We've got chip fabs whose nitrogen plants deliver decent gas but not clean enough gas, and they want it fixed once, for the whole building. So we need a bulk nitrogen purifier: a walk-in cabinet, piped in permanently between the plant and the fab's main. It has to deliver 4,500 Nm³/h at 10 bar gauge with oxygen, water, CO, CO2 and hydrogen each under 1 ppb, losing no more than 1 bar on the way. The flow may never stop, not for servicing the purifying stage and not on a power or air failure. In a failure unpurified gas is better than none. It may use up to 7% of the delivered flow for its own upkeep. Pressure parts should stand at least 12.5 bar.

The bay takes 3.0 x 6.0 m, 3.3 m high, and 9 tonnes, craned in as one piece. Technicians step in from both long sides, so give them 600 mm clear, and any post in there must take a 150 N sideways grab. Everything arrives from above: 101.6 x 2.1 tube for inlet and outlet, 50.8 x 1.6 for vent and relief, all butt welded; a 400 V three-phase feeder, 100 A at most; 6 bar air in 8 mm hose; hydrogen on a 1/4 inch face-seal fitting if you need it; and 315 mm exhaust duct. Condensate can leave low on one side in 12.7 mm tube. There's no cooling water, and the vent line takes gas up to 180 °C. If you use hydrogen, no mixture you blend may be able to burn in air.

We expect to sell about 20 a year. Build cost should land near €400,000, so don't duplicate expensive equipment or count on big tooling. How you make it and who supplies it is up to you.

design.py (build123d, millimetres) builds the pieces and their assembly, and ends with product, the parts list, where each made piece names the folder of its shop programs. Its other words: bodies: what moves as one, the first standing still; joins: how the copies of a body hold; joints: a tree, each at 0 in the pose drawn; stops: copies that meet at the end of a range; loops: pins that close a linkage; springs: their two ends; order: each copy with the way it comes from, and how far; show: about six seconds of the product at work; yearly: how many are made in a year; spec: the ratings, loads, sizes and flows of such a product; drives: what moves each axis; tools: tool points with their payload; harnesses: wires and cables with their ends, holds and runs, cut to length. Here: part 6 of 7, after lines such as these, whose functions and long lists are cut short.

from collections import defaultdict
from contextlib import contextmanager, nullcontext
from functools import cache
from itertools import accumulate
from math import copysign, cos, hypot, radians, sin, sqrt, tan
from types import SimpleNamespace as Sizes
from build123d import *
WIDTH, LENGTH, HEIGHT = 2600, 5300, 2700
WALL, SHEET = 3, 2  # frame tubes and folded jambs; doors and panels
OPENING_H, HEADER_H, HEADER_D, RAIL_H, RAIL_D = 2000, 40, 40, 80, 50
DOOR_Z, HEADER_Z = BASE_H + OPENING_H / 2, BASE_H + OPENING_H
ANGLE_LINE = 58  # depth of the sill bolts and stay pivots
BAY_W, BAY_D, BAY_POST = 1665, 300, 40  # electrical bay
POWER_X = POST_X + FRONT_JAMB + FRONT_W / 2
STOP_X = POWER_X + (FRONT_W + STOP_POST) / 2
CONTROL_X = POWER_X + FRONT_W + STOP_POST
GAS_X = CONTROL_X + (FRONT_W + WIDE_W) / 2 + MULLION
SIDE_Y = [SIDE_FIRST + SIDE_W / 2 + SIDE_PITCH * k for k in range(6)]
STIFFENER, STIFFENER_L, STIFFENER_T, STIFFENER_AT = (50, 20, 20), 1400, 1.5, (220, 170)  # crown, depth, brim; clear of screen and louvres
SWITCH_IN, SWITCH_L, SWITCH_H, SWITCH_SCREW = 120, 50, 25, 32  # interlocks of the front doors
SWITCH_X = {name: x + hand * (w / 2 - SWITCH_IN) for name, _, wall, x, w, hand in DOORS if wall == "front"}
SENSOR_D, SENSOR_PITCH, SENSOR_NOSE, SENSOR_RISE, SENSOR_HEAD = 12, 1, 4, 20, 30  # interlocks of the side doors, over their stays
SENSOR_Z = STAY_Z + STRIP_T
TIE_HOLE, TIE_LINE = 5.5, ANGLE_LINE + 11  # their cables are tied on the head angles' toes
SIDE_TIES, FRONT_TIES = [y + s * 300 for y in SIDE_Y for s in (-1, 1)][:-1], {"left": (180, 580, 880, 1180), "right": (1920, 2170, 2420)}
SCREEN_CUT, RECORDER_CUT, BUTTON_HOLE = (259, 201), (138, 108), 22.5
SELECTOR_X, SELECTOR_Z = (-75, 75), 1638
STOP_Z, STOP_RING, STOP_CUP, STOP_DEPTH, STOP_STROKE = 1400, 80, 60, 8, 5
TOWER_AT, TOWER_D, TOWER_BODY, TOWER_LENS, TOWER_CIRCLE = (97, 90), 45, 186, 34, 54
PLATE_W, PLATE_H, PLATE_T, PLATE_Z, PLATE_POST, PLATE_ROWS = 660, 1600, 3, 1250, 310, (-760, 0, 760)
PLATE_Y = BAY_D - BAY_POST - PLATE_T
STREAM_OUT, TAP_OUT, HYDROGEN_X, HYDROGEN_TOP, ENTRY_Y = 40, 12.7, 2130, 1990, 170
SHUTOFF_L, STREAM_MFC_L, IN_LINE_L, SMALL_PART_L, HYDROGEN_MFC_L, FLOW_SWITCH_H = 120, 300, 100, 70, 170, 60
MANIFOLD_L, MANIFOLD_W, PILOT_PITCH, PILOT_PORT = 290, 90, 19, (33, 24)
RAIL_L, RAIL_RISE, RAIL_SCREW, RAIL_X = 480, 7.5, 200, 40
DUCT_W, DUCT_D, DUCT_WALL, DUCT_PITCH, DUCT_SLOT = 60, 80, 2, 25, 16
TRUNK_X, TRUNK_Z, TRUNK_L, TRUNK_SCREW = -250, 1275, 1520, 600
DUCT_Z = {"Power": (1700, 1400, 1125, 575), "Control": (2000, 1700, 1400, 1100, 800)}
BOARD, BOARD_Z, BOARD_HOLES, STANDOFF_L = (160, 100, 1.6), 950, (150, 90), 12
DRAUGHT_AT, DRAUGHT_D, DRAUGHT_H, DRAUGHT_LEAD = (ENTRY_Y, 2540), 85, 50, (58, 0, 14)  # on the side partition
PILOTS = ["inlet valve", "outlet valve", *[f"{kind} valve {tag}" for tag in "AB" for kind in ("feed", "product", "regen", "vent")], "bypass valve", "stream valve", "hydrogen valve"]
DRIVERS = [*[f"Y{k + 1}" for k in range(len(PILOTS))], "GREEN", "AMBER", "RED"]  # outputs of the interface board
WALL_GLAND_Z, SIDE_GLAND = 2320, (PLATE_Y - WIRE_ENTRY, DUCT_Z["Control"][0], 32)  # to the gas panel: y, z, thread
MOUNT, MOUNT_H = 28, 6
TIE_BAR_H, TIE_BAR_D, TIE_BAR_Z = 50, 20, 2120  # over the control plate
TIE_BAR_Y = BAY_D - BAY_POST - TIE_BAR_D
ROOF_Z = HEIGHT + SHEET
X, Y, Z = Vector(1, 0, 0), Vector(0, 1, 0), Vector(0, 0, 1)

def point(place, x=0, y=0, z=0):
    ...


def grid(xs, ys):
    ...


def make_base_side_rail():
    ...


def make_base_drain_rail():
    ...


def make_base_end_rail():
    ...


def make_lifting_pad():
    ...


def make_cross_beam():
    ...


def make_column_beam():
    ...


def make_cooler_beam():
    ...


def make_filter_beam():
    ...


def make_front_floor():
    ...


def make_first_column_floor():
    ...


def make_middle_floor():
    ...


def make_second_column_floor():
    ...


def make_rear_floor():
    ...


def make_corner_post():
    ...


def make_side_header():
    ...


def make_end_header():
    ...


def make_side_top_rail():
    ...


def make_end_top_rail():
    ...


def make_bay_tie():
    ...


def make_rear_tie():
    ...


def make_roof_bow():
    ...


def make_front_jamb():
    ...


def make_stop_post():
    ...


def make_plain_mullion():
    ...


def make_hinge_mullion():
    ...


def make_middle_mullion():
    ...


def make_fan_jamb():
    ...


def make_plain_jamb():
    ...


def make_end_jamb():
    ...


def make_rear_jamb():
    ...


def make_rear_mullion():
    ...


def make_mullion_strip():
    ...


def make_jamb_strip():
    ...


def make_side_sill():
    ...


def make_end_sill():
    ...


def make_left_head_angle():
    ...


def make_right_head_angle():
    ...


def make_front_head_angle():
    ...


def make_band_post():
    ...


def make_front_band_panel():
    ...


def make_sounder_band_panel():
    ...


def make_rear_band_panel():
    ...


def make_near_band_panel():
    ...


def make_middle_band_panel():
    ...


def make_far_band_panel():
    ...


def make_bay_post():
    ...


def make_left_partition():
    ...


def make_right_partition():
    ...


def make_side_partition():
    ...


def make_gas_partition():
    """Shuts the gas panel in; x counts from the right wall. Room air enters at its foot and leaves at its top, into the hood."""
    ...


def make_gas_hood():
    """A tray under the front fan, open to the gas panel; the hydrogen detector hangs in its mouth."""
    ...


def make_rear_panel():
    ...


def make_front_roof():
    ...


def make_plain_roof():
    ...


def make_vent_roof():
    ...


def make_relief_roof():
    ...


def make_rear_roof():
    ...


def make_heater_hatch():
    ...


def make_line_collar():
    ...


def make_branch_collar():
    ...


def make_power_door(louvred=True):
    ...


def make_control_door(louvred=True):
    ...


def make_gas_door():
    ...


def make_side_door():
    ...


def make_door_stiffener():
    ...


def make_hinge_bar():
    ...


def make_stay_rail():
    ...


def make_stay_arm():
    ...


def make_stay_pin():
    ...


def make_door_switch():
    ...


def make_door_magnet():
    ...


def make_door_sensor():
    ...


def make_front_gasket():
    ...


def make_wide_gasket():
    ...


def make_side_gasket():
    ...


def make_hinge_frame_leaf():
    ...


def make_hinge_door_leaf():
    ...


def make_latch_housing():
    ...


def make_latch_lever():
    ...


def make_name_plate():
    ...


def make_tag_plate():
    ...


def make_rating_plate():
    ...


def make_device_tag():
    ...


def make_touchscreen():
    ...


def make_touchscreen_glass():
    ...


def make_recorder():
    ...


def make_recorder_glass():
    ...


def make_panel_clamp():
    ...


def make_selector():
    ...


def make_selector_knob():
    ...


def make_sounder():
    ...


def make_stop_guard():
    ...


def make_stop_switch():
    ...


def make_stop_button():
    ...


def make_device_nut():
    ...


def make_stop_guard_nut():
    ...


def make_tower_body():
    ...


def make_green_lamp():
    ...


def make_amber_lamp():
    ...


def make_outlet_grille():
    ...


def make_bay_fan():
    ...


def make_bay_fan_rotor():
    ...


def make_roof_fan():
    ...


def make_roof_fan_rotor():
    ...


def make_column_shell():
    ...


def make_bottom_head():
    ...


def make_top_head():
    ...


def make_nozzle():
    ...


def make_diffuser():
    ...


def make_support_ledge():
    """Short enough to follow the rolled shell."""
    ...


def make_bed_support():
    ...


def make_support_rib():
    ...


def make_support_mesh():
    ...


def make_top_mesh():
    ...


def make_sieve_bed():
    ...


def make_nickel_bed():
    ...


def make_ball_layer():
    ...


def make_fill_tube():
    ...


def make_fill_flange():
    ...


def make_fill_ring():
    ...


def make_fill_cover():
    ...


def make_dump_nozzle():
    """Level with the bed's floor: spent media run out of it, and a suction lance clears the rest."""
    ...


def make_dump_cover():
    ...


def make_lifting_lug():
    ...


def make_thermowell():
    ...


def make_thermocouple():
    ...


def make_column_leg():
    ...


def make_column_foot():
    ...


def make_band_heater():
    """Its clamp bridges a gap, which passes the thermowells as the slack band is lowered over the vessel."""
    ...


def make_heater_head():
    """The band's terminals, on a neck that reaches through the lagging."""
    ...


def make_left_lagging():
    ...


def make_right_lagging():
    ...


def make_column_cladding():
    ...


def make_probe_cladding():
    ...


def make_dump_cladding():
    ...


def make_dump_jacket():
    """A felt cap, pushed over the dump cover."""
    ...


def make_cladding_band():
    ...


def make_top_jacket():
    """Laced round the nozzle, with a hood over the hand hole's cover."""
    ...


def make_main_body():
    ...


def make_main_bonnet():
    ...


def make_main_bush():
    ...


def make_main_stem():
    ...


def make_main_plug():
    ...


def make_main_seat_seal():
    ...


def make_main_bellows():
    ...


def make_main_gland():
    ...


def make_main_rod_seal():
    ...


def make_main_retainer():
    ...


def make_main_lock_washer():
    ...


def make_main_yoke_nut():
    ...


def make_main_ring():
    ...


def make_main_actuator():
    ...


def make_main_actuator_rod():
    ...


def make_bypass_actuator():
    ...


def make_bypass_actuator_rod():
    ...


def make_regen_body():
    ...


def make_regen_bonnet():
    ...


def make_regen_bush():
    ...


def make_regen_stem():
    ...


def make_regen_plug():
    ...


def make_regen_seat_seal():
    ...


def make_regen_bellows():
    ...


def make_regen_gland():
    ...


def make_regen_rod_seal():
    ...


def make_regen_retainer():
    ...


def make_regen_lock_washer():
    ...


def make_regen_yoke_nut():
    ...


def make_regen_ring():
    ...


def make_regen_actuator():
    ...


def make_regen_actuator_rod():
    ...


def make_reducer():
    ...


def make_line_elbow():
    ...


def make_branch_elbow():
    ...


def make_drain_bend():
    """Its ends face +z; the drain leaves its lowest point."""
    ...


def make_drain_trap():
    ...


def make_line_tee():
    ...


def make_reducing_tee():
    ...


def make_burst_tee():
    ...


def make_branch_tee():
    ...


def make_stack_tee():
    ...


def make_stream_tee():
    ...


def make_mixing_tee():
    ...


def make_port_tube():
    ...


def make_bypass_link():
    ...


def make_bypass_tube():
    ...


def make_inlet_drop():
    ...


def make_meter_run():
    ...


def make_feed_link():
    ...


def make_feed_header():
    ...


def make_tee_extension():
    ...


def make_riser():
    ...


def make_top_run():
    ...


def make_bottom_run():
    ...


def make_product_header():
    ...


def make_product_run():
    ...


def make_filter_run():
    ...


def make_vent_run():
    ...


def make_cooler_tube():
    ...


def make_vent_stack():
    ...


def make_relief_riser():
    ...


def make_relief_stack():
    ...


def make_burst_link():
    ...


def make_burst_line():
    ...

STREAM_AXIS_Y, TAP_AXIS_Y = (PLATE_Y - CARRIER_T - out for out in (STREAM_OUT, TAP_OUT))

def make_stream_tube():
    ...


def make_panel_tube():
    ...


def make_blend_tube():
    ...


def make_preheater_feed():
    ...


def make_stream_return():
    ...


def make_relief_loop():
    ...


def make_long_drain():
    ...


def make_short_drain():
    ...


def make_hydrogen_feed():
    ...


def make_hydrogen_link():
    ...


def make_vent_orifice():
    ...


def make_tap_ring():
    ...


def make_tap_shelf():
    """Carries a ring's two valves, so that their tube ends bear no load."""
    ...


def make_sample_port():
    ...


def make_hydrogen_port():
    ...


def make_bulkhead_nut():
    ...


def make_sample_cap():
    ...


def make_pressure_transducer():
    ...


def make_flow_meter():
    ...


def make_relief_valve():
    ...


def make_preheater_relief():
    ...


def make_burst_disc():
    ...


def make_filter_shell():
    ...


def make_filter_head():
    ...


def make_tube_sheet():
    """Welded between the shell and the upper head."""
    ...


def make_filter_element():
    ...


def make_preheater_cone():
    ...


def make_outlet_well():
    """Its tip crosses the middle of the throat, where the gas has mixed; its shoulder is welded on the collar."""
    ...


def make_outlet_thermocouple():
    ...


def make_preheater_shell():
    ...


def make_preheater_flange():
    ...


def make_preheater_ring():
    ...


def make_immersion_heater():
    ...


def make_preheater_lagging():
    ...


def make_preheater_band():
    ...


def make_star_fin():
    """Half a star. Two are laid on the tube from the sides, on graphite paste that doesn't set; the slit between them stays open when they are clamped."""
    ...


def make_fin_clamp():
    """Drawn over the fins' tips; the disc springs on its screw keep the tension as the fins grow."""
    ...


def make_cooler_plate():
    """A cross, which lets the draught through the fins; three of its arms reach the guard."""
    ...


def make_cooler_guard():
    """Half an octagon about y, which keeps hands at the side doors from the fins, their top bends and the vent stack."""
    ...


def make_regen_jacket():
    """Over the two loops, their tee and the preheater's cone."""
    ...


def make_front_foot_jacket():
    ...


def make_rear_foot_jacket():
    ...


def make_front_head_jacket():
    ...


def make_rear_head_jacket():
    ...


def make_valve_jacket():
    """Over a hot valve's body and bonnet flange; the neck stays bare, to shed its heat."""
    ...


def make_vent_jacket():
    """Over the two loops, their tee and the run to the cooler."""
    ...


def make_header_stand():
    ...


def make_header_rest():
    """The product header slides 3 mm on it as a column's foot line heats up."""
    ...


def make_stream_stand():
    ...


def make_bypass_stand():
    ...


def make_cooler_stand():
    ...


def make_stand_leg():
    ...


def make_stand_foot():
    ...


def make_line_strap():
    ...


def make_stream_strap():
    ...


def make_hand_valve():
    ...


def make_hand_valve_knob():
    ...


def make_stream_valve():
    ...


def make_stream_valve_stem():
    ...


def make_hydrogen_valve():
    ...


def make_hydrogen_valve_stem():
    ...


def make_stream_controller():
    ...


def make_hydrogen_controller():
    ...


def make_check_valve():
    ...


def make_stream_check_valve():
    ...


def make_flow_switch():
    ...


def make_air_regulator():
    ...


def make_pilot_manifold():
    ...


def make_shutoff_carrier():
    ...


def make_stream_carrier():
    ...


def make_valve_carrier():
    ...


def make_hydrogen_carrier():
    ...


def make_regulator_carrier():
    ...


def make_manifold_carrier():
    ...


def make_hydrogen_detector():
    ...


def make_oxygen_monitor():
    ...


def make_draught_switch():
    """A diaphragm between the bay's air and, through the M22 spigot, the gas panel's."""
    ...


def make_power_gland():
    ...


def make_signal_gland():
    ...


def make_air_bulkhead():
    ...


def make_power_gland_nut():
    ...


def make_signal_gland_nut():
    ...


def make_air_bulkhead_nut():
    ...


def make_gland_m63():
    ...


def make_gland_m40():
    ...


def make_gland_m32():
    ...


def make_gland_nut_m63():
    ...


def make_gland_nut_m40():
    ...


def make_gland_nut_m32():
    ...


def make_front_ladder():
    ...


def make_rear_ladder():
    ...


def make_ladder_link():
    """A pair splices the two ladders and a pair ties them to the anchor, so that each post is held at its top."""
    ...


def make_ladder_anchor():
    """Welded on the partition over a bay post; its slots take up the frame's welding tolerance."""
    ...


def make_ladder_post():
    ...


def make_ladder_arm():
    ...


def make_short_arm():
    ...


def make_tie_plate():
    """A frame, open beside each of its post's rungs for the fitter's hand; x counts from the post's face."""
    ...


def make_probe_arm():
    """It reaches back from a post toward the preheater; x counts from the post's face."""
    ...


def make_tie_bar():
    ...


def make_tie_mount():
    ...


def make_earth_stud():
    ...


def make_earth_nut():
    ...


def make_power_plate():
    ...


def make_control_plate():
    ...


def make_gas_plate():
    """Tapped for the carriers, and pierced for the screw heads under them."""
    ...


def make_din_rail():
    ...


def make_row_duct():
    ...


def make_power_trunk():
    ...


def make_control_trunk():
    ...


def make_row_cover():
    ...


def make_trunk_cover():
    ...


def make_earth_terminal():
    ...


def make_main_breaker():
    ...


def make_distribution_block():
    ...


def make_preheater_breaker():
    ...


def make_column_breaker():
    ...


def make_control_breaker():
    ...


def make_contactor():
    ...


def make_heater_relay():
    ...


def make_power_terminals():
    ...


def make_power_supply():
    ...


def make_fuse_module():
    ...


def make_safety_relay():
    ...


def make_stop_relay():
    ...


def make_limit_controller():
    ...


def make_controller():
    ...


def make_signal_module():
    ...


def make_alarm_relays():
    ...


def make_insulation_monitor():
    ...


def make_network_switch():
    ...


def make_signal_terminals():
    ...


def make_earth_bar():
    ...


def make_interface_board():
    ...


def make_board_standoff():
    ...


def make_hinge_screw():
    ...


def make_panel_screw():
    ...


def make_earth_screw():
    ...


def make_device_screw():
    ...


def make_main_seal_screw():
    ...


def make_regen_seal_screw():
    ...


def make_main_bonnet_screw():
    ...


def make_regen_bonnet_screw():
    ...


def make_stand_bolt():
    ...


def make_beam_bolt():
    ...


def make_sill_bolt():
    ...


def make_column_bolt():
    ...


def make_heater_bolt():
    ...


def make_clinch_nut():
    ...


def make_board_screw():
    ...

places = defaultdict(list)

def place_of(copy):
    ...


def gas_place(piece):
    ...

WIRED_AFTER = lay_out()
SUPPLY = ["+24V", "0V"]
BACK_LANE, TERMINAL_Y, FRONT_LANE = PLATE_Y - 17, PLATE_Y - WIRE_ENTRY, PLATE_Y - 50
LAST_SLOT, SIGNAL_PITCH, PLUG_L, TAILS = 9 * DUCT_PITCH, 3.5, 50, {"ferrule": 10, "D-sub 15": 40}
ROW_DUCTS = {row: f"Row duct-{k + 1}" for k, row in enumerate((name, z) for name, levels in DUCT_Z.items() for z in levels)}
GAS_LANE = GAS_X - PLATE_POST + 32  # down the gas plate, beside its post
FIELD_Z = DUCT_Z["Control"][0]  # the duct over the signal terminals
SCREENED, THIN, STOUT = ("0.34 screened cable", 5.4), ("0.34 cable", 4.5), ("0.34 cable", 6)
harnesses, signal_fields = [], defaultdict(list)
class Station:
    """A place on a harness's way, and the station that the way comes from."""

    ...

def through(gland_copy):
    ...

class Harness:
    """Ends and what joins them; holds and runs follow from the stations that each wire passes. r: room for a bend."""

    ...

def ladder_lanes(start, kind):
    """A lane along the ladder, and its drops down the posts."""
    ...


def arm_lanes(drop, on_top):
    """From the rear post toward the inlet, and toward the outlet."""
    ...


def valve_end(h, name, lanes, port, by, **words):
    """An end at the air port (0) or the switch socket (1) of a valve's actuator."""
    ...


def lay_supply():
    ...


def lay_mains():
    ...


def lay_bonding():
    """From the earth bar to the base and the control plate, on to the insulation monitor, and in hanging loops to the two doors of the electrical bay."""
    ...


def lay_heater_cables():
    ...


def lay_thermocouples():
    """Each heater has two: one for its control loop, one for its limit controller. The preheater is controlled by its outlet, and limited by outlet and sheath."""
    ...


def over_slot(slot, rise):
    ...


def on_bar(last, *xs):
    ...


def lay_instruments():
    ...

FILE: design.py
def lay_tower_cable():
    h, root = Harness("Tower"), Station(over_slot(1, 60), along=Z)
    x, y = root.at.X, TOWER_AT[1]
    last = on_bar(root).mounts("Right partition-1", -Y, (x, BAY_D, FIELD_Z + 480))
    last = last.to(last.at + Z * 50, (x, y, HEIGHT - 9)).mounts("Front roof-1", -Z, *[(u, y, HEIGHT) for u in range(1290, 200, -260)])
    last = last.to(last.at - X * 40 - Z * 3, (TOWER_AT[0] + 50, y, HEIGHT - 60), (*TOWER_AT, HEIGHT - 60))
    h.land(h.end("tower", last, "Tower body-1", "lead", (*TOWER_AT, ROOF_Z + 40), -Z), THIN, [*DRIVERS[len(PILOTS):], "COM"], 1, "J4", root)
    h.close()


def lay_site_alarms():
    h = Harness("Site alarms")
    site, drop = h.site("Signal gland-2")
    x = over_slot(2, 0).X
    last = drop.to(drop.at - Z * 100, (x, BAY_D - 9, FIELD_Z + 430)).mounts("Right partition-1", -Y, (x, BAY_D, FIELD_Z + 350))
    last = on_bar(last).to(over_slot(2, 60))
    h.land(site, STOUT, [f"ALARM {k} {pole}" for k in (1, 2, 3) for pole in ("C", "NO")], 2, "contacts", last)
    h.close()


def lay_sounder_cable():
    h, root = Harness("Sounder and draught switch"), Station(over_slot(3, 60), along=Z)
    last = on_bar(root.to((root.at.X, TIE_BAR_Y, TIE_BAR_Z), up=-Y), root.at.X + 90)
    last = last.to(last.at + X * 50, up=-Y).to((BAY_W - 11, ENTRY_Y, TIE_BAR_Z))
    last = last.mounts("Side partition-1", -X, (BAY_W - SHEET, ENTRY_Y, FIELD_Z + 300))
    h.land(h.branch("sounder", last, "Sounder-1", "lead", (0, 0, -40), -Z), THIN, ["HORN", "0V"], 3, "outputs", root)
    h.land(h.branch("draught switch", last, "Draught switch-1", "lead", DRAUGHT_LEAD, X, arc=True), THIN, ["+24V", "DRAUGHT"], 3, "Safety relay-1")
    h.close()


def lay_bay_interlocks():
    h, root, z = Harness("Bay doors"), Station(over_slot(0, 60), along=Z), HEADER_Z + HEADER_H / 2
    header = on_bar(root).to((root.at.X, TIE_BAR_Y, TIE_BAR_Z + 60), up=-Y).to((root.at.X - 90, HEADER_D + 10, z))
    header = header.mounts("End header-1", Y, *[(SWITCH_X[door] + 120, HEADER_D, z) for door in ("control door", "power door")])
    for k, door in enumerate(("power door", "control door"), 1):
        switch = h.branch(door, header, f"Door switch-{k}", "lead", (0, -10, SWITCH_H / 2), -Y, (SWITCH_X[door], ANGLE_LINE + 65, z))
        h.land(switch, THIN, [f"DOOR {k} OUT", f"DOOR {k} IN"], 0, "Safety relay-1", root)
    h.close()


def sensor_end(h, wall, k, way, last=None):
    """The lead of a wall's door sensor number k that looks to the front (-1) or the rear (1)."""
    copy = f"Door sensor-{k + len(SIDE_Y) * (wall == 'right')}"
    return h.end(f"{wall} door {k} {'in' if way > 0 else 'out'}", last, copy, "lead", point(place_of(copy), way * SENSOR_HEAD / 2, 0, SENSOR_RISE), Y * way)


def to_sensor(h, wall, k, last):
    """Rearward along the head angle to a sensor. Gives its end, and its nets: two outputs that are on while it and all behind it see their stays."""
    x = TIE_LINE if wall == "left" else WIDTH - TIE_LINE
    last = last.tie(f"{wall.title()} head angle-1", Z, *[(x, y, SENSOR_Z) for y in SIDE_TIES if last.at.Y < y < SIDE_Y[k - 1]])
    return sensor_end(h, wall, k, -1, last), [*SUPPLY, *[f"{wall.upper()} {k} SAFE {channel}" for channel in (1, 2)]]


def lay_side_interlocks():
    h = Harness("Side doors")
    for wall, k in grid(("left", "right"), range(1, len(SIDE_Y))):
        start = sensor_end(h, wall, k, 1)
        end, nets = to_sensor(h, wall, k + 1, h.ends[start])
        h.cable(start, end, *STOUT, nets)
    h.close()
    h, root, entry = Harness("Left doors"), Station(over_slot(-1, 60), along=Z), through("Signal gland-1")
    last = on_bar(root).to((root.at.X, TIE_BAR_Y, SENSOR_Z + 10), up=-Y).to((root.at.X - 70, TIE_LINE, SENSOR_Z + 5))
    last = last.tie("Front head angle-1", Z, *[(x, TIE_LINE, SENSOR_Z) for x in FRONT_TIES["left"][::-1]])
    end, nets = to_sensor(h, "left", 1, last.to((entry.at.X, TIE_LINE, SENSOR_Z + 10), entry.at - Y * 80).to(entry.at, hold=entry.words["hold"]))
    h.land(end, STOUT, nets, -1, "Safety relay-1", root)
    h.close()


def lay_gas_panel_cables():
    h, entry, x, z = Harness("Gas panel", after=WIRED_AFTER), through("Gland M32-2"), GAS_X - PLATE_POST, FIELD_Z
    h.rows["Control", z] = entry.duct(ROW_DUCTS["Control", z], over_slot(0, 0))
    fork = entry.to(entry.at + X * 50, slack=0)
    post = fork.to((x, TERMINAL_Y, z), (x, PLATE_Y - 10, z + 70)).mounts("Bay post-5", -Y, *[(x, BAY_D - BAY_POST, z + rise) for rise in (110, 450)])
    h.land(h.branch("detector", post, "Hydrogen detector-1", "lead", (45, -55, 30), X, (x, post.at.Y - 3, z + 510), (x + 70, post.at.Y - 3, z + 570)),
           SCREENED, ["+24V", "HYDROGEN IN AIR", "0V", "HYDROGEN SAFE"], 4, "Signal module-4")
    last = post.leave((0, 0, SENSOR_Z + 40), h.r).to((x + 85, TIE_LINE, SENSOR_Z + 8))
    last = last.tie("Front head angle-1", Z, *[(u, TIE_LINE, SENSOR_Z) for u in FRONT_TIES["right"]])
    end, nets = to_sensor(h, "right", 1, last.to((WIDTH - TIE_LINE, TIE_LINE, SENSOR_Z + 5)))
    h.land(end, STOUT, nets, 4, "Safety relay-1")
    h.land(h.branch("gas door", post, "Door switch-3", "lead", (0, -10, SWITCH_H / 2), -Y), THIN, ["DOOR 3 OUT", "DOOR 3 IN"], 5, "Safety relay-1")
    x = GAS_LANE
    down = fork.to((x, TERMINAL_Y, z), (x, PLATE_Y - 10, z - 70)).through_holes("Gas", (x, 1900), (x, 1760))
    along = down.to((x, PLATE_Y, 1690), up=-Y).through_holes("Gas", (x + 60, 1690))
    lower = along.to((2000, PLATE_Y, 1690), up=-Y).through_holes("Gas", (2000, 1600), (2000, 1440), (2000, 1240))
    h.land(h.branch("air switch", down, "Air regulator-1", "lead", (0, -21, 39), -Y), THIN, ["+24V", "AIR"], 6, "Signal module-2")
    for slot, name, lane, spot, out in ((5, "Hydrogen", along, (0, -18, 75), -Y), (6, "Stream", lower, (0, 39, 95), Y)):
        nets = [None, f"{name.upper()} FLOW", "+24V", "0V", None, f"{name.upper()} SETPOINT"]
        h.land(h.branch(f"{name.lower()} controller", lane, f"{name} controller-1", "D-sub 9", spot, out, nets=nets, row=Z), SCREENED, nets, slot, "Signal module-4")
    beside = place_of("Flow switch-1").position.Z + IN_LINE_L / 2
    switch = h.branch("flow switch", lower, "Flow switch-1", "lead", (-FLOW_SWITCH_H, 0, IN_LINE_L / 2), -X, (2060, STREAM_AXIS_Y - 10, beside))
    h.land(switch, THIN, ["PERMIT", "FLOW PERMIT"], 6, "permit")
    nets = ["DRIVES", "H2COM", *DRIVERS[:len(PILOTS)]]
    h.land(h.branch("pilots", along, "Pilot manifold-1", "D-sub 15", (MANIFOLD_L / 2, -15, -5), X, row=X), ("0.25 cable", 7.5), nets, 8, "J3")
    h.close()


def lay_control_wiring():
    h = Harness("Control", 35, after=WIRED_AFTER)
    trunk = h.ducts("Control", Station((CONTROL_X + TRUNK_X, BACK_LANE, FIELD_Z), along=-Z))
    for z in DUCT_Z["Power"][1:]:
        last = trunk.leave((0, 0, z), h.r).mounts("Control plate-1", -Y, (CONTROL_X - PLATE_POST, PLATE_Y, z)).to((POWER_X + PLATE_W / 2, FRONT_LANE, z))
        h.rows["Power", z] = last.duct(ROW_DUCTS["Power", z], (POWER_X + RAIL_X - LAST_SLOT, FRONT_LANE, z))

    def feed(end, side, slot, amps, nets=SUPPLY):
        h.wire(h.terminals("Fuse module-1", side, slot * DUCT_PITCH), end, nets, amps=amps)

    inputs, outputs, safety = h.terminals("Controller-1", 1), h.terminals("Controller-1", -1, DUCT_PITCH), h.terminals("Safety relay-1", -1)
    stop_inputs, stop_outputs = (h.terminals("Stop relay-1", 1, s * DUCT_PITCH) for s in (-1, 1))

    # ---- From the signal terminals to what reads or drives each signal
    readers = {"J1": h.board("J1", [*SUPPLY, "FLOW PERMIT", "FLOW PERMIT"]), "J3": h.board("J3"), "J4": h.board("J4", [*DRIVERS[len(PILOTS):], "COM", "COM"]), "contacts": h.terminals("Alarm relays-1", 1, DUCT_PITCH),
               "outputs": outputs, "permit": safety, "stop inputs": stop_inputs, "stop outputs": stop_outputs}
    for slot, field in signal_fields.items():
        group = h.terminals("Signal terminals-1", -1, slot * DUCT_PITCH, nets=[net for net, _ in field])
        for net, reader in dict(field).items():
            if net in SUPPLY:
                feed(group, 1, min(slot // 3, 0), 0.1, [net])
            else:
                h.wire(group, readers.get(reader) or h.terminals(reader, 1), [net])

    # ---- 24 V, outputs, and the permit that passes each limit controller on its way to a contactor's coil
    h.wire(h.terminals("Power supply-1", -1, pitch=8), h.terminals("Fuse module-1", 1, 3 * DUCT_PITCH, 8), [f"SUPPLY {net}" for net in SUPPLY], 1.5, 5)
    alarms, drivers = h.terminals("Alarm relays-1", 1, -DUCT_PITCH), h.board("J2")
    feed(inputs, 1, 2, 1)
    for k, nets in ((1, ["0V"]), (2, ["0V"]), (3, SUPPLY), (4, SUPPLY)):
        feed(h.terminals(f"Signal module-{k}", -1), 1, 1, 0.1, nets)
    for k in (5, 6):
        feed(h.terminals(f"Signal module-{k}", -1), 1, 2, 0.1)
    for end, amps in ((safety, 0.2), (stop_outputs, 1.4), ("J1", 0.2), (h.terminals("Network switch-1", 1), 0.1)):
        feed(end, -1, 3, amps)
    feed(alarms, -1, 3, 0.1, ["0V"])
    for k in range(len(DRIVERS)):
        h.wire(h.terminals("Signal module-3", 1 if k < 8 else -1), drivers, [f"Q{k + 1}"])
    monitor = h.terminals("Insulation monitor-1", 1, pitch=6)
    feed(monitor, -1, 0, 0.1)
    h.wire(stop_outputs, monitor, ["DRIVES"], amps=0.7)
    h.wire(monitor, safety, ["INSULATION SAFE"], amps=0.7)
    h.wire(monitor, inputs, ["INSULATION ALARM"])
    h.wire(stop_outputs, inputs, ["DRIVES"])
    h.wire(safety, inputs, ["PERMIT"])
    mirrors = [h.terminals(f"Contactor-{k}", 1, -DUCT_PITCH, 8, row=Y) for k in (1, 2, 3)]  # their break contacts, in series
    for k, ends in enumerate(zip([safety, *mirrors], [*mirrors, safety]), 1):
        h.wire(*ends, [f"FEEDBACK {k}"])
    for k in (1, 2, 3):
        limit, coil = h.terminals(f"Limit controller-{k}", -1, pitch=8), h.terminals(f"Contactor-{k}", 1, DUCT_PITCH, 8, row=Y)
        relay = h.terminals(f"Heater relay-{k}", -1, 2 * DUCT_PITCH, 8)
        feed(limit, -1, 2, 0.15)
        source, net = ("J1", "FLOW PERMIT") if k == 1 else (safety, "PERMIT")
        h.wire(source, limit, [net], amps=0.2)
        h.wire(limit, coil, [f"COIL {k}"], amps=0.2)
        h.wire(outputs, relay, [f"HEAT {k}"])
        h.wire(outputs, alarms, [f"ALARM {k}"])
        for end in (coil, relay):
            feed(end, -1, -1, 0.2, ["0V"])
    stop = h.branch("emergency stop", trunk, "Stop switch-1", "ferrule", (0, 0, -48), -Z, (STOP_X + 60, BACK_LANE, STOP_Z + 2 * DUCT_PITCH), pitch=4)
    h.wire(stop, stop_inputs, [f"STOP {k} {way}" for k in (1, 2) for way in ("OUT", "IN")])

    # ---- The loom to the control door hangs in a loop beside the hinges
    z, x, rib = DUCT_Z["Control"][3], CONTROL_X + RAIL_X + 7 * DUCT_PITCH, Vector(CONTROL_X + STIFFENER_AT[0], SHEET + STIFFENER[1])
    last = h.from_duct(Vector(x, 0, BOARD_Z), 1).through_holes("Control", (x, z - 100))
    last = last.to((x, FRONT_LANE - 10, z - 200), (x, 120, z - 340), rib + Y * 25 + Z * (z - 240), loop={"cover": "spiral"})
    loom = last.mounts("Door stiffener-2", Y, *[rib + Z * (z + rise) for rise in (-70, 50, 260, 480)], body="control door")
    for k, (copy, edge, depth, low, amps) in enumerate((("Recorder-1", RECORDER_CUT[0], 50, 35, 0.35), ("Touchscreen-1", SCREEN_CUT[0], 35, 60, 0.7))):
        ends = [h.branch(f"{copy.lower()} {by[:4]}", loom, copy, by, (edge / 2 - 0.5, y, -depth), X, row=Z) for by, y in (("RJ45", -low), ("pluggable 5.08 2", low))]
        h.cable(h.switch_port(k, -1), ends[0], "Cat6", 5.5)
        feed(ends[1], -1, 1, amps)
    h.cable(h.switch_port(2, 1), h.terminals("Controller-1", -1, -DUCT_PITCH, by="RJ45"), "Cat6", 5.5)
    across = loom.to((rib.X, loom.at.Y, SELECTOR_Z + 60), up=Y).mounts("Control door-1", Y, (CONTROL_X, SHEET, SELECTOR_Z + 60), body="control door")
    for k, (net, lane) in enumerate((("CONTROL ON", across), ("AUTOMATIC", loom)), 1):
        selector = h.branch(f"selector {k}", lane, f"Selector-{k}", "ferrule", (0, 0, -45), -Z, pitch=8)
        feed(selector, -1, 1, 0.1, ["+24V"])
        h.wire(selector, inputs, [net])
    for end in (stop_inputs, safety):  # after a trip, both relays wait until the control selector is turned off and on
        h.wire(inputs, end, ["CONTROL ON"])
    h.close()


def lay_hoses():
    h, pilot, supply = Harness("Pilot air", 40), ("PU hose 6x4", 6), ("PU hose 8x6", 8)
    manifold, regulator, x = gas_place("Pilot manifold"), gas_place("Air regulator"), GAS_LANE
    top_mount = Station((x, PLATE_Y, 1600), along=-Z).through_holes("Gas", (x, 1570))
    down = top_mount.through_holes("Gas", (x, 1490), (x, 1420))
    behind = top_mount.to((x, BACK_LANE, 1640), (BAY_W + 45, BACK_LANE, 1670), (BAY_W + 45, BAY_D + 50, 1700), (1600, BAY_D + 25, 1760))
    behind = behind.mounts("Right partition-1", Y, *[(1600, BAY_D + SHEET, z) for z in (1850, 2150)]).to((1600, BAY_D + SHEET + MOUNT_H, WALL_GLAND_Z), up=Y)
    behind = behind.mounts("Right partition-1", Y, *[(u, BAY_D + SHEET, WALL_GLAND_Z) for u in (1450, 1150)]).to((1020, BAY_D + 25, WALL_GLAND_Z))
    top, posts = ladder_lanes(behind, "air")
    lanes = top, posts, arm_lanes(posts["rear"], True)
    for name in PILOTS[:-2]:
        valve_end(h, name, lanes, 0, "fitting")
    up = Station((x, PLATE_Y, 1150), along=Z).through_holes("Gas", (x, 1210))
    panel = up.to((x, up.at.Y, 1140), up=-Y).through_holes("Gas", (1950, 1140))
    stream, hydrogen = point(gas_place("Stream valve"), 0, 42.5, 100), point(gas_place("Hydrogen valve"), 0, -20, 48)
    h.end("stream valve", panel.to(panel.at + X * 80 - Y * 4, stream - X * 80), "Stream valve-1", "fitting", stream, -X)
    riser = panel.to((2050, up.at.Y, 1140), up=-Y).through_holes("Gas", (2050, 1400), (2050, 1700))
    h.end("hydrogen valve", riser.to((2050, hydrogen.Y, hydrogen.Z)), "Hydrogen valve-1", "fitting", hydrogen, -X)
    for k, name in enumerate(PILOTS):
        port = point(manifold, PILOT_PITCH * ((len(PILOTS) - 1) / 2 - k), *PILOT_PORT)
        tie = (down if name in PILOTS[:-2] else up).leave(port, 60).before
        last = tie.to((x, PLATE_Y - 14, port.Z - 20 * tie.along.Z), (x, port.Y - 55, port.Z), port - Y * 55)
        h.cable(h.end(f"pilot {k + 1}", last, "Pilot manifold-1", "fitting", port, -Y), name, *pilot)
    inlet, outlet, port = point(regulator, y=27), point(regulator, y=-27), point(manifold, MANIFOLD_L / 2, PILOT_PORT[0], -5)
    roof = h.end("bulkhead", None, "Air bulkhead-1", "fitting", point(place_of("Air bulkhead-1"), z=-12), -Z)
    last = h.ends[roof].through_holes("Gas", (2000, 2020)).to((2000, inlet.Y, inlet.Z))
    h.cable(roof, h.end("regulator in", last, "Air regulator-1", "fitting", inlet, X), *supply)
    start = h.end("regulator out", None, "Air regulator-1", "fitting", outlet, -X)
    last = h.ends[start].to(outlet - X * 55, outlet - X * 55 - Y * 15 - Z * 130, port + Z * 70)
    h.cable(start, h.end("manifold", last, "Pilot manifold-1", "fitting", port, Z), *supply)
    h.close()


for lay in (lay_supply, lay_mains, lay_bonding, lay_heater_cables, lay_thermocouples, lay_instruments, lay_tower_cable, lay_site_alarms, lay_sounder_cable,
            lay_bay_interlocks, lay_side_interlocks, lay_gas_panel_cables, lay_control_wiring, lay_hoses):
    lay()


def copies(piece, shape):
    return [place * shape for place in places[piece]]


if __name__ == "__main__":
    assembly = Compound(children=[
        *copies("Base side rail", make_base_side_rail()),  # Base side rail
        *copies("Base drain rail", make_base_drain_rail()),  # Base drain rail
        *copies("Base end rail", make_base_end_rail()),  # Base end rail
        *copies("Cross beam", make_cross_beam()),  # Cross beam
        *copies("Column beam", make_column_beam()),  # Column beam
        *copies("Cooler beam", make_cooler_beam()),  # Cooler beam
        *copies("Filter beam", make_filter_beam()),  # Filter beam
        *copies("Lifting pad", make_lifting_pad()),  # Lifting pad
        *copies("Front floor", make_front_floor()),  # Front floor
        *copies("First column floor", make_first_column_floor()),  # First column floor
        *copies("Middle floor", make_middle_floor()),  # Middle floor
        *copies("Second column floor", make_second_column_floor()),  # Second column floor
        *copies("Rear floor", make_rear_floor()),  # Rear floor
        *copies("Bed support", make_bed_support()),  # Bed support
        *copies("Support ledge", make_support_ledge()),  # Support ledge
        *copies("Support rib", make_support_rib()),  # Support rib
        *copies("Support mesh", make_support_mesh()),  # Support mesh
        *copies("Column shell", make_column_shell()),  # Column shell
        *copies("Bottom head", make_bottom_head()),  # Bottom head
        *copies("Nozzle", make_nozzle()),  # Nozzle
        *copies("Column leg", make_column_leg()),  # Column leg
        *copies("Column foot", make_column_foot()),  # Column foot
        *copies("Band heater", make_band_heater()),  # Band heater
        *copies("Sieve bed", make_sieve_bed()),  # Sieve bed
        *copies("Nickel bed", make_nickel_bed()),  # Nickel bed
        *copies("Ball layer", make_ball_layer()),  # Ball layer
        *copies("Thermowell", make_thermowell()),  # Thermowell
        *copies("Top mesh", make_top_mesh()),  # Top mesh
        *copies("Top head", make_top_head()),  # Top head
        *copies("Diffuser", make_diffuser()),  # Diffuser
        *copies("Lifting lug", make_lifting_lug()),  # Lifting lug
        *copies("Fill tube", make_fill_tube()),  # Fill tube
        *copies("Fill flange", make_fill_flange()),  # Fill flange
        *copies("Main ring", make_main_ring()),  # Main ring
        *copies("Fill cover", make_fill_cover()),  # Fill cover
        *copies("Fill ring", make_fill_ring()),  # Fill ring
        *copies("Dump nozzle", make_dump_nozzle()),  # Dump nozzle
        *copies("Dump cover", make_dump_cover()),  # Dump cover
        *copies("Main bonnet screw", make_main_bonnet_screw()),  # Main bonnet screw
        *copies("Left lagging", make_left_lagging()),  # Left lagging
        *copies("Right lagging", make_right_lagging()),  # Right lagging
        *copies("Column cladding", make_column_cladding()),  # Column cladding
        *copies("Probe cladding", make_probe_cladding()),  # Probe cladding
        *copies("Dump cladding", make_dump_cladding()),  # Dump cladding
        *copies("Dump jacket", make_dump_jacket()),  # Dump jacket
        *copies("Cladding band", make_cladding_band()),  # Cladding band
        *copies("Top jacket", make_top_jacket()),  # Top jacket
        *copies("Thermocouple", make_thermocouple()),  # Thermocouple
        *copies("Heater head", make_heater_head()),  # Heater head
        *copies("Column bolt", make_column_bolt()),  # Column bolt
        *copies("Tube sheet", make_tube_sheet()),  # Tube sheet
        *copies("Filter element", make_filter_element()),  # Filter element
        *copies("Filter shell", make_filter_shell()),  # Filter shell
        *copies("Filter head", make_filter_head()),  # Filter head
        *copies("Line elbow", make_line_elbow()),  # Line elbow
        *copies("Stand leg", make_stand_leg()),  # Stand leg
        *copies("Stand foot", make_stand_foot()),  # Stand foot
        *copies("Stand bolt", make_stand_bolt()),  # Stand bolt
        *copies("Beam bolt", make_beam_bolt()),  # Beam bolt
        *copies("Preheater shell", make_preheater_shell()),  # Preheater shell
        *copies("Preheater cone", make_preheater_cone()),  # Preheater cone
        *copies("Outlet well", make_outlet_well()),  # Outlet well
        *copies("Outlet thermocouple", make_outlet_thermocouple()),  # Outlet thermocouple
        *copies("Preheater flange", make_preheater_flange()),  # Preheater flange
        *copies("Preheater ring", make_preheater_ring()),  # Preheater ring
        *copies("Immersion heater", make_immersion_heater()),  # Immersion heater
        *copies("Heater bolt", make_heater_bolt()),  # Heater bolt
        *copies("Preheater lagging", make_preheater_lagging()),  # Preheater lagging
        *copies("Preheater band", make_preheater_band()),  # Preheater band
        *copies("Cooler stand", make_cooler_stand()),  # Cooler stand
        *copies("Cooler plate", make_cooler_plate()),  # Cooler plate
        *copies("Cooler guard", make_cooler_guard()),  # Cooler guard
        *copies("Regen jacket", make_regen_jacket()),  # Regen jacket
        *copies("Front foot jacket", make_front_foot_jacket()),  # Front foot jacket
        *copies("Rear foot jacket", make_rear_foot_jacket()),  # Rear foot jacket
        *copies("Front head jacket", make_front_head_jacket()),  # Front head jacket
        *copies("Rear head jacket", make_rear_head_jacket()),  # Rear head jacket
        *copies("Valve jacket", make_valve_jacket()),  # Valve jacket
        *copies("Vent jacket", make_vent_jacket()),  # Vent jacket
        *copies("Cooler tube", make_cooler_tube()),  # Cooler tube
        *copies("Star fin", make_star_fin()),  # Star fin
        *copies("Fin clamp", make_fin_clamp()),  # Fin clamp
        *copies("Branch elbow", make_branch_elbow()),  # Branch elbow
        *copies("Bottom run", make_bottom_run()),  # Bottom run
        *copies("Reducing tee", make_reducing_tee()),  # Reducing tee
        *copies("Main body", make_main_body()),  # Main body
        *copies("Tee extension", make_tee_extension()),  # Tee extension
        *copies("Line tee", make_line_tee()),  # Line tee
        *copies("Top run", make_top_run()),  # Top run
        *copies("Burst tee", make_burst_tee()),  # Burst tee
        *copies("Burst disc", make_burst_disc()),  # Burst disc
        *copies("Riser", make_riser()),  # Riser
        *copies("Regen body", make_regen_body()),  # Regen body
        *copies("Branch tee", make_branch_tee()),  # Branch tee
        *copies("Vent run", make_vent_run()),  # Vent run
        *copies("Vent orifice", make_vent_orifice()),  # Vent orifice
        *copies("Vent stack", make_vent_stack()),  # Vent stack
        *copies("Reducer", make_reducer()),  # Reducer
        *copies("Product header", make_product_header()),  # Product header
        *copies("Product run", make_product_run()),  # Product run
        *copies("Filter run", make_filter_run()),  # Filter run
        *copies("Tap ring", make_tap_ring()),  # Tap ring
        *copies("Tap shelf", make_tap_shelf()),  # Tap shelf
        *copies("Feed header", make_feed_header()),  # Feed header
        *copies("Feed link", make_feed_link()),  # Feed link
        *copies("Flow meter", make_flow_meter()),  # Flow meter
        *copies("Meter run", make_meter_run()),  # Meter run
        *copies("Inlet drop", make_inlet_drop()),  # Inlet drop
        *copies("Port tube", make_port_tube()),  # Port tube
        *copies("Bypass tube", make_bypass_tube()),  # Bypass tube
        *copies("Bypass link", make_bypass_link()),  # Bypass link
        *copies("Bypass stand", make_bypass_stand()),  # Bypass stand
        *copies("Relief valve", make_relief_valve()),  # Relief valve
        *copies("Preheater relief", make_preheater_relief()),  # Preheater relief
        *copies("Relief riser", make_relief_riser()),  # Relief riser
        *copies("Stack tee", make_stack_tee()),  # Stack tee
        *copies("Relief stack", make_relief_stack()),  # Relief stack
        *copies("Burst link", make_burst_link()),  # Burst link
        *copies("Stream tee", make_stream_tee()),  # Stream tee
        *copies("Burst line", make_burst_line()),  # Burst line
        *copies("Stream tube", make_stream_tube()),  # Stream tube
        *copies("Preheater feed", make_preheater_feed()),  # Preheater feed
        *copies("Stream return", make_stream_return()),  # Stream return
        *copies("Relief loop", make_relief_loop()),  # Relief loop
        *copies("Long drain", make_long_drain()),  # Long drain
        *copies("Short drain", make_short_drain()),  # Short drain
        *copies("Drain bend", make_drain_bend()),  # Drain bend
        *copies("Drain trap", make_drain_trap()),  # Drain trap
        *copies("Hand valve", make_hand_valve()),  # Hand valve
        *copies("Hand valve knob", make_hand_valve_knob()),  # Hand valve knob
        *copies("Sample port", make_sample_port()),  # Sample port
        *copies("Sample cap", make_sample_cap()),  # Sample cap
        *copies("Pressure transducer", make_pressure_transducer()),  # Pressure transducer
        *copies("Main plug", make_main_plug()),  # Main plug
        *copies("Main stem", make_main_stem()),  # Main stem
        *copies("Main bellows", make_main_bellows()),  # Main bellows
        *copies("Main gland", make_main_gland()),  # Main gland
        *copies("Main rod seal", make_main_rod_seal()),  # Main rod seal
        *copies("Main retainer", make_main_retainer()),  # Main retainer
        *copies("Main lock washer", make_main_lock_washer()),  # Main lock washer
        *copies("Main yoke nut", make_main_yoke_nut()),  # Main yoke nut
        *copies("Main bonnet", make_main_bonnet()),  # Main bonnet
        *copies("Main bush", make_main_bush()),  # Main bush
        *copies("Main seat seal", make_main_seat_seal()),  # Main seat seal
        *copies("Main seal screw", make_main_seal_screw()),  # Main seal screw
        *copies("Main actuator", make_main_actuator()),  # Main actuator
        *copies("Main actuator rod", make_main_actuator_rod()),  # Main actuator rod
        *copies("Bypass actuator", make_bypass_actuator()),  # Bypass actuator
        *copies("Bypass actuator rod", make_bypass_actuator_rod()),  # Bypass actuator rod
        *copies("Regen ring", make_regen_ring()),  # Regen ring
        *copies("Regen plug", make_regen_plug()),  # Regen plug
        *copies("Regen stem", make_regen_stem()),  # Regen stem
        *copies("Regen bellows", make_regen_bellows()),  # Regen bellows
        *copies("Regen gland", make_regen_gland()),  # Regen gland
        *copies("Regen rod seal", make_regen_rod_seal()),  # Regen rod seal
        *copies("Regen retainer", make_regen_retainer()),  # Regen retainer
        *copies("Regen lock washer", make_regen_lock_washer()),  # Regen lock washer
        *copies("Regen yoke nut", make_regen_yoke_nut()),  # Regen yoke nut
        *copies("Regen bonnet", make_regen_bonnet()),  # Regen bonnet
        *copies("Regen bush", make_regen_bush()),  # Regen bush
        *copies("Regen seat seal", make_regen_seat_seal()),  # Regen seat seal
        *copies("Regen seal screw", make_regen_seal_screw()),  # Regen seal screw
        *copies("Regen bonnet screw", make_regen_bonnet_screw()),  # Regen bonnet screw
        *copies("Regen actuator", make_regen_actuator()),  # Regen actuator
        *copies("Regen actuator rod", make_regen_actuator_rod()),  # Regen actuator rod
        *copies("Header stand", make_header_stand()),  # Header stand
        *copies("Header rest", make_header_rest()),  # Header rest
        *copies("Line strap", make_line_strap()),  # Line strap
        *copies("Stream stand", make_stream_stand()),  # Stream stand
        *copies("Stream strap", make_stream_strap()),  # Stream strap
        *copies("Ladder post", make_ladder_post()),  # Ladder post
        *copies("Ladder arm", make_ladder_arm()),  # Ladder arm
        *copies("Short arm", make_short_arm()),  # Short arm
        *copies("Tie plate", make_tie_plate()),  # Tie plate
        *copies("Probe arm", make_probe_arm()),  # Probe arm
        *copies("Rear ladder", make_rear_ladder()),  # Rear ladder
        *copies("Front ladder", make_front_ladder()),  # Front ladder
        *copies("Ladder link", make_ladder_link()),  # Ladder link
        *copies("Ladder anchor", make_ladder_anchor()),  # Ladder anchor
        *copies("Corner post", make_corner_post()),  # Corner post
        *copies("End header", make_end_header()),  # End header
        *copies("End top rail", make_end_top_rail()),  # End top rail
        *copies("End sill", make_end_sill()),  # End sill
        *copies("Front head angle", make_front_head_angle()),  # Front head angle
        *copies("Front jamb", make_front_jamb()),  # Front jamb
        *copies("Jamb strip", make_jamb_strip()),  # Jamb strip
        *copies("Stop post", make_stop_post()),  # Stop post
        *copies("Hinge mullion", make_hinge_mullion()),  # Hinge mullion
        *copies("Mullion strip", make_mullion_strip()),  # Mullion strip
        *copies("Band post", make_band_post()),  # Band post
        *copies("Front band panel", make_front_band_panel()),  # Front band panel
        *copies("Sounder band panel", make_sounder_band_panel()),  # Sounder band panel
        *copies("Side header", make_side_header()),  # Side header
        *copies("Side top rail", make_side_top_rail()),  # Side top rail
        *copies("Side sill", make_side_sill()),  # Side sill
        *copies("Right head angle", make_right_head_angle()),  # Right head angle
        *copies("Plain jamb", make_plain_jamb()),  # Plain jamb
        *copies("Plain mullion", make_plain_mullion()),  # Plain mullion
        *copies("Middle mullion", make_middle_mullion()),  # Middle mullion
        *copies("End jamb", make_end_jamb()),  # End jamb
        *copies("Near band panel", make_near_band_panel()),  # Near band panel
        *copies("Middle band panel", make_middle_band_panel()),  # Middle band panel
        *copies("Far band panel", make_far_band_panel()),  # Far band panel
        *copies("Rear jamb", make_rear_jamb()),  # Rear jamb
        *copies("Rear mullion", make_rear_mullion()),  # Rear mullion
        *copies("Rear band panel", make_rear_band_panel()),  # Rear band panel
        *copies("Left head angle", make_left_head_angle()),  # Left head angle
        *copies("Fan jamb", make_fan_jamb()),  # Fan jamb
        *copies("Side partition", make_side_partition()),  # Side partition
        *copies("Gas partition", make_gas_partition()),  # Gas partition

        *copies("Gas hood", make_gas_hood()),  # Gas hood
        *copies("Bay tie", make_bay_tie()),  # Bay tie
        *copies("Rear tie", make_rear_tie()),  # Rear tie
        *copies("Roof bow", make_roof_bow()),  # Roof bow
        *copies("Bay post", make_bay_post()),  # Bay post
        *copies("Tie bar", make_tie_bar()),  # Tie bar
        *copies("Left partition", make_left_partition()),  # Left partition
        *copies("Right partition", make_right_partition()),  # Right partition
        *copies("Sill bolt", make_sill_bolt()),  # Sill bolt
        *copies("Gas plate", make_gas_plate()),  # Gas plate
        *copies("Shutoff carrier", make_shutoff_carrier()),  # Shutoff carrier
        *copies("Stream carrier", make_stream_carrier()),  # Stream carrier
        *copies("Valve carrier", make_valve_carrier()),  # Valve carrier
        *copies("Hydrogen carrier", make_hydrogen_carrier()),  # Hydrogen carrier
        *copies("Regulator carrier", make_regulator_carrier()),  # Regulator carrier
        *copies("Manifold carrier", make_manifold_carrier()),  # Manifold carrier
        *copies("Stream valve", make_stream_valve()),  # Stream valve
        *copies("Stream valve stem", make_stream_valve_stem()),  # Stream valve stem
        *copies("Stream controller", make_stream_controller()),  # Stream controller
        *copies("Mixing tee", make_mixing_tee()),  # Mixing tee
        *copies("Hydrogen valve", make_hydrogen_valve()),  # Hydrogen valve
        *copies("Hydrogen valve stem", make_hydrogen_valve_stem()),  # Hydrogen valve stem
        *copies("Hydrogen controller", make_hydrogen_controller()),  # Hydrogen controller
        *copies("Check valve", make_check_valve()),  # Check valve
        *copies("Stream check valve", make_stream_check_valve()),  # Stream check valve
        *copies("Flow switch", make_flow_switch()),  # Flow switch
        *copies("Hydrogen link", make_hydrogen_link()),  # Hydrogen link
        *copies("Air regulator", make_air_regulator()),  # Air regulator
        *copies("Pilot manifold", make_pilot_manifold()),  # Pilot manifold
        *copies("Device screw", make_device_screw()),  # Device screw
        *copies("Panel screw", make_panel_screw()),  # Panel screw
        *copies("Panel tube", make_panel_tube()),  # Panel tube
        *copies("Blend tube", make_blend_tube()),  # Blend tube
        *copies("Hydrogen feed", make_hydrogen_feed()),  # Hydrogen feed
        *copies("Power plate", make_power_plate()),  # Power plate
        *copies("Earth bar", make_earth_bar()),  # Earth bar
        *copies("DIN rail", make_din_rail()),  # DIN rail
        *copies("Row duct", make_row_duct()),  # Row duct
        *copies("Power trunk", make_power_trunk()),  # Power trunk
        *copies("Control trunk", make_control_trunk()),  # Control trunk
        *copies("Row cover", make_row_cover()),  # Row cover
        *copies("Trunk cover", make_trunk_cover()),  # Trunk cover
        *copies("Main breaker", make_main_breaker()),  # Main breaker
        *copies("Distribution block", make_distribution_block()),  # Distribution block
        *copies("Preheater breaker", make_preheater_breaker()),  # Preheater breaker
        *copies("Column breaker", make_column_breaker()),  # Column breaker
        *copies("Control breaker", make_control_breaker()),  # Control breaker
        *copies("Contactor", make_contactor()),  # Contactor
        *copies("Heater relay", make_heater_relay()),  # Heater relay
        *copies("Power terminals", make_power_terminals()),  # Power terminals
        *copies("Control plate", make_control_plate()),  # Control plate
        *copies("Board standoff", make_board_standoff()),  # Board standoff
        *copies("Interface board", make_interface_board()),  # Interface board
        *copies("Board screw", make_board_screw()),  # Board screw
        *copies("Power supply", make_power_supply()),  # Power supply
        *copies("Network switch", make_network_switch()),  # Network switch
        *copies("Safety relay", make_safety_relay()),  # Safety relay
        *copies("Stop relay", make_stop_relay()),  # Stop relay
        *copies("Limit controller", make_limit_controller()),  # Limit controller
        *copies("Controller", make_controller()),  # Controller
        *copies("Signal module", make_signal_module()),  # Signal module
        *copies("Alarm relays", make_alarm_relays()),  # Alarm relays
        *copies("Insulation monitor", make_insulation_monitor()),  # Insulation monitor
        *copies("Signal terminals", make_signal_terminals()),  # Signal terminals
        *copies("Fuse module", make_fuse_module()),  # Fuse module
        *copies("Earth terminal", make_earth_terminal()),  # Earth terminal
        *copies("Earth screw", make_earth_screw()),  # Earth screw
        *copies("Earth stud", make_earth_stud()),  # Earth stud
        *copies("Earth nut", make_earth_nut()),  # Earth nut
        *copies("Gland M63", make_gland_m63()),  # Gland M63
        *copies("Gland M40", make_gland_m40()),  # Gland M40
        *copies("Gland M32", make_gland_m32()),  # Gland M32
        *copies("Gland nut M63", make_gland_nut_m63()),  # Gland nut M63
        *copies("Gland nut M40", make_gland_nut_m40()),  # Gland nut M40
        *copies("Gland nut M32", make_gland_nut_m32()),  # Gland nut M32
        *copies("Tie mount", make_tie_mount()),  # Tie mount
        *copies("Hydrogen detector", make_hydrogen_detector()),  # Hydrogen detector
        *copies("Oxygen monitor", make_oxygen_monitor()),  # Oxygen monitor
        *copies("Draught switch", make_draught_switch()),  # Draught switch
        *copies("Sounder", make_sounder()),  # Sounder
        *copies("Device nut", make_device_nut()),  # Device nut
        *copies("Stop guard", make_stop_guard()),  # Stop guard
        *copies("Stop guard nut", make_stop_guard_nut()),  # Stop guard nut
        *copies("Stop switch", make_stop_switch()),  # Stop switch
        *copies("Stop button", make_stop_button()),  # Stop button
        *copies("Outlet grille", make_outlet_grille()),  # Outlet grille
        *copies("Bay fan", make_bay_fan()),  # Bay fan
        *copies("Bay fan rotor", make_bay_fan_rotor()),  # Bay fan rotor
        *copies("Front gasket", make_front_gasket()),  # Front gasket
        *copies("Door switch", make_door_switch()),  # Door switch
        *copies("Power door", make_power_door()),  # Power door
        *copies("Door stiffener", make_door_stiffener()),  # Door stiffener
        *copies("Hinge bar", make_hinge_bar()),  # Hinge bar
        *copies("Stay rail", make_stay_rail()),  # Stay rail
        *copies("Door magnet", make_door_magnet()),  # Door magnet
        *copies("Door sensor", make_door_sensor()),  # Door sensor
        *copies("Hinge frame leaf", make_hinge_frame_leaf()),  # Hinge frame leaf
        *copies("Hinge door leaf", make_hinge_door_leaf()),  # Hinge door leaf
        *copies("Hinge screw", make_hinge_screw()),  # Hinge screw
        *copies("Stay arm", make_stay_arm()),  # Stay arm
        *copies("Stay pin", make_stay_pin()),  # Stay pin
        *copies("Latch housing", make_latch_housing()),  # Latch housing
        *copies("Latch lever", make_latch_lever()),  # Latch lever
        *copies("Control door", make_control_door()),  # Control door
        *copies("Name plate", make_name_plate()),  # Name plate
        *copies("Tag plate", make_tag_plate()),  # Tag plate
        *copies("Rating plate", make_rating_plate()),  # Rating plate
        *copies("Device tag", make_device_tag()),  # Device tag
        *copies("Touchscreen", make_touchscreen()),  # Touchscreen
        *copies("Touchscreen glass", make_touchscreen_glass()),  # Touchscreen glass
        *copies("Panel clamp", make_panel_clamp()),  # Panel clamp
        *copies("Recorder", make_recorder()),  # Recorder
        *copies("Recorder glass", make_recorder_glass()),  # Recorder glass
        *copies("Selector", make_selector()),  # Selector
        *copies("Selector knob", make_selector_knob()),  # Selector knob
        *copies("Wide gasket", make_wide_gasket()),  # Wide gasket
        *copies("Gas door", make_gas_door()),  # Gas door
        *copies("Side gasket", make_side_gasket()),  # Side gasket
        *copies("Side door", make_side_door()),  # Side door
        *copies("Rear panel", make_rear_panel()),  # Rear panel
        *copies("Front roof", make_front_roof()),  # Front roof
        *copies("Clinch nut", make_clinch_nut()),  # Clinch nut
        *copies("Power gland", make_power_gland()),  # Power gland
        *copies("Power gland nut", make_power_gland_nut()),  # Power gland nut
        *copies("Signal gland", make_signal_gland()),  # Signal gland
        *copies("Signal gland nut", make_signal_gland_nut()),  # Signal gland nut
        *copies("Air bulkhead", make_air_bulkhead()),  # Air bulkhead
        *copies("Air bulkhead nut", make_air_bulkhead_nut()),  # Air bulkhead nut
        *copies("Hydrogen port", make_hydrogen_port()),  # Hydrogen port
        *copies("Bulkhead nut", make_bulkhead_nut()),  # Bulkhead nut
        *copies("Plain roof", make_plain_roof()),  # Plain roof
        *copies("Vent roof", make_vent_roof()),  # Vent roof
        *copies("Relief roof", make_relief_roof()),  # Relief roof
        *copies("Rear roof", make_rear_roof()),  # Rear roof
        *copies("Heater hatch", make_heater_hatch()),  # Heater hatch
        *copies("Line collar", make_line_collar()),  # Line collar
        *copies("Branch collar", make_branch_collar()),  # Branch collar
        *copies("Roof fan", make_roof_fan()),  # Roof fan
        *copies("Roof fan rotor", make_roof_fan_rotor()),  # Roof fan rotor
        *copies("Tower body", make_tower_body()),  # Tower body
        *copies("Green lamp", make_green_lamp()),  # Green lamp
        *copies("Amber lamp", make_amber_lamp()),  # Amber lamp
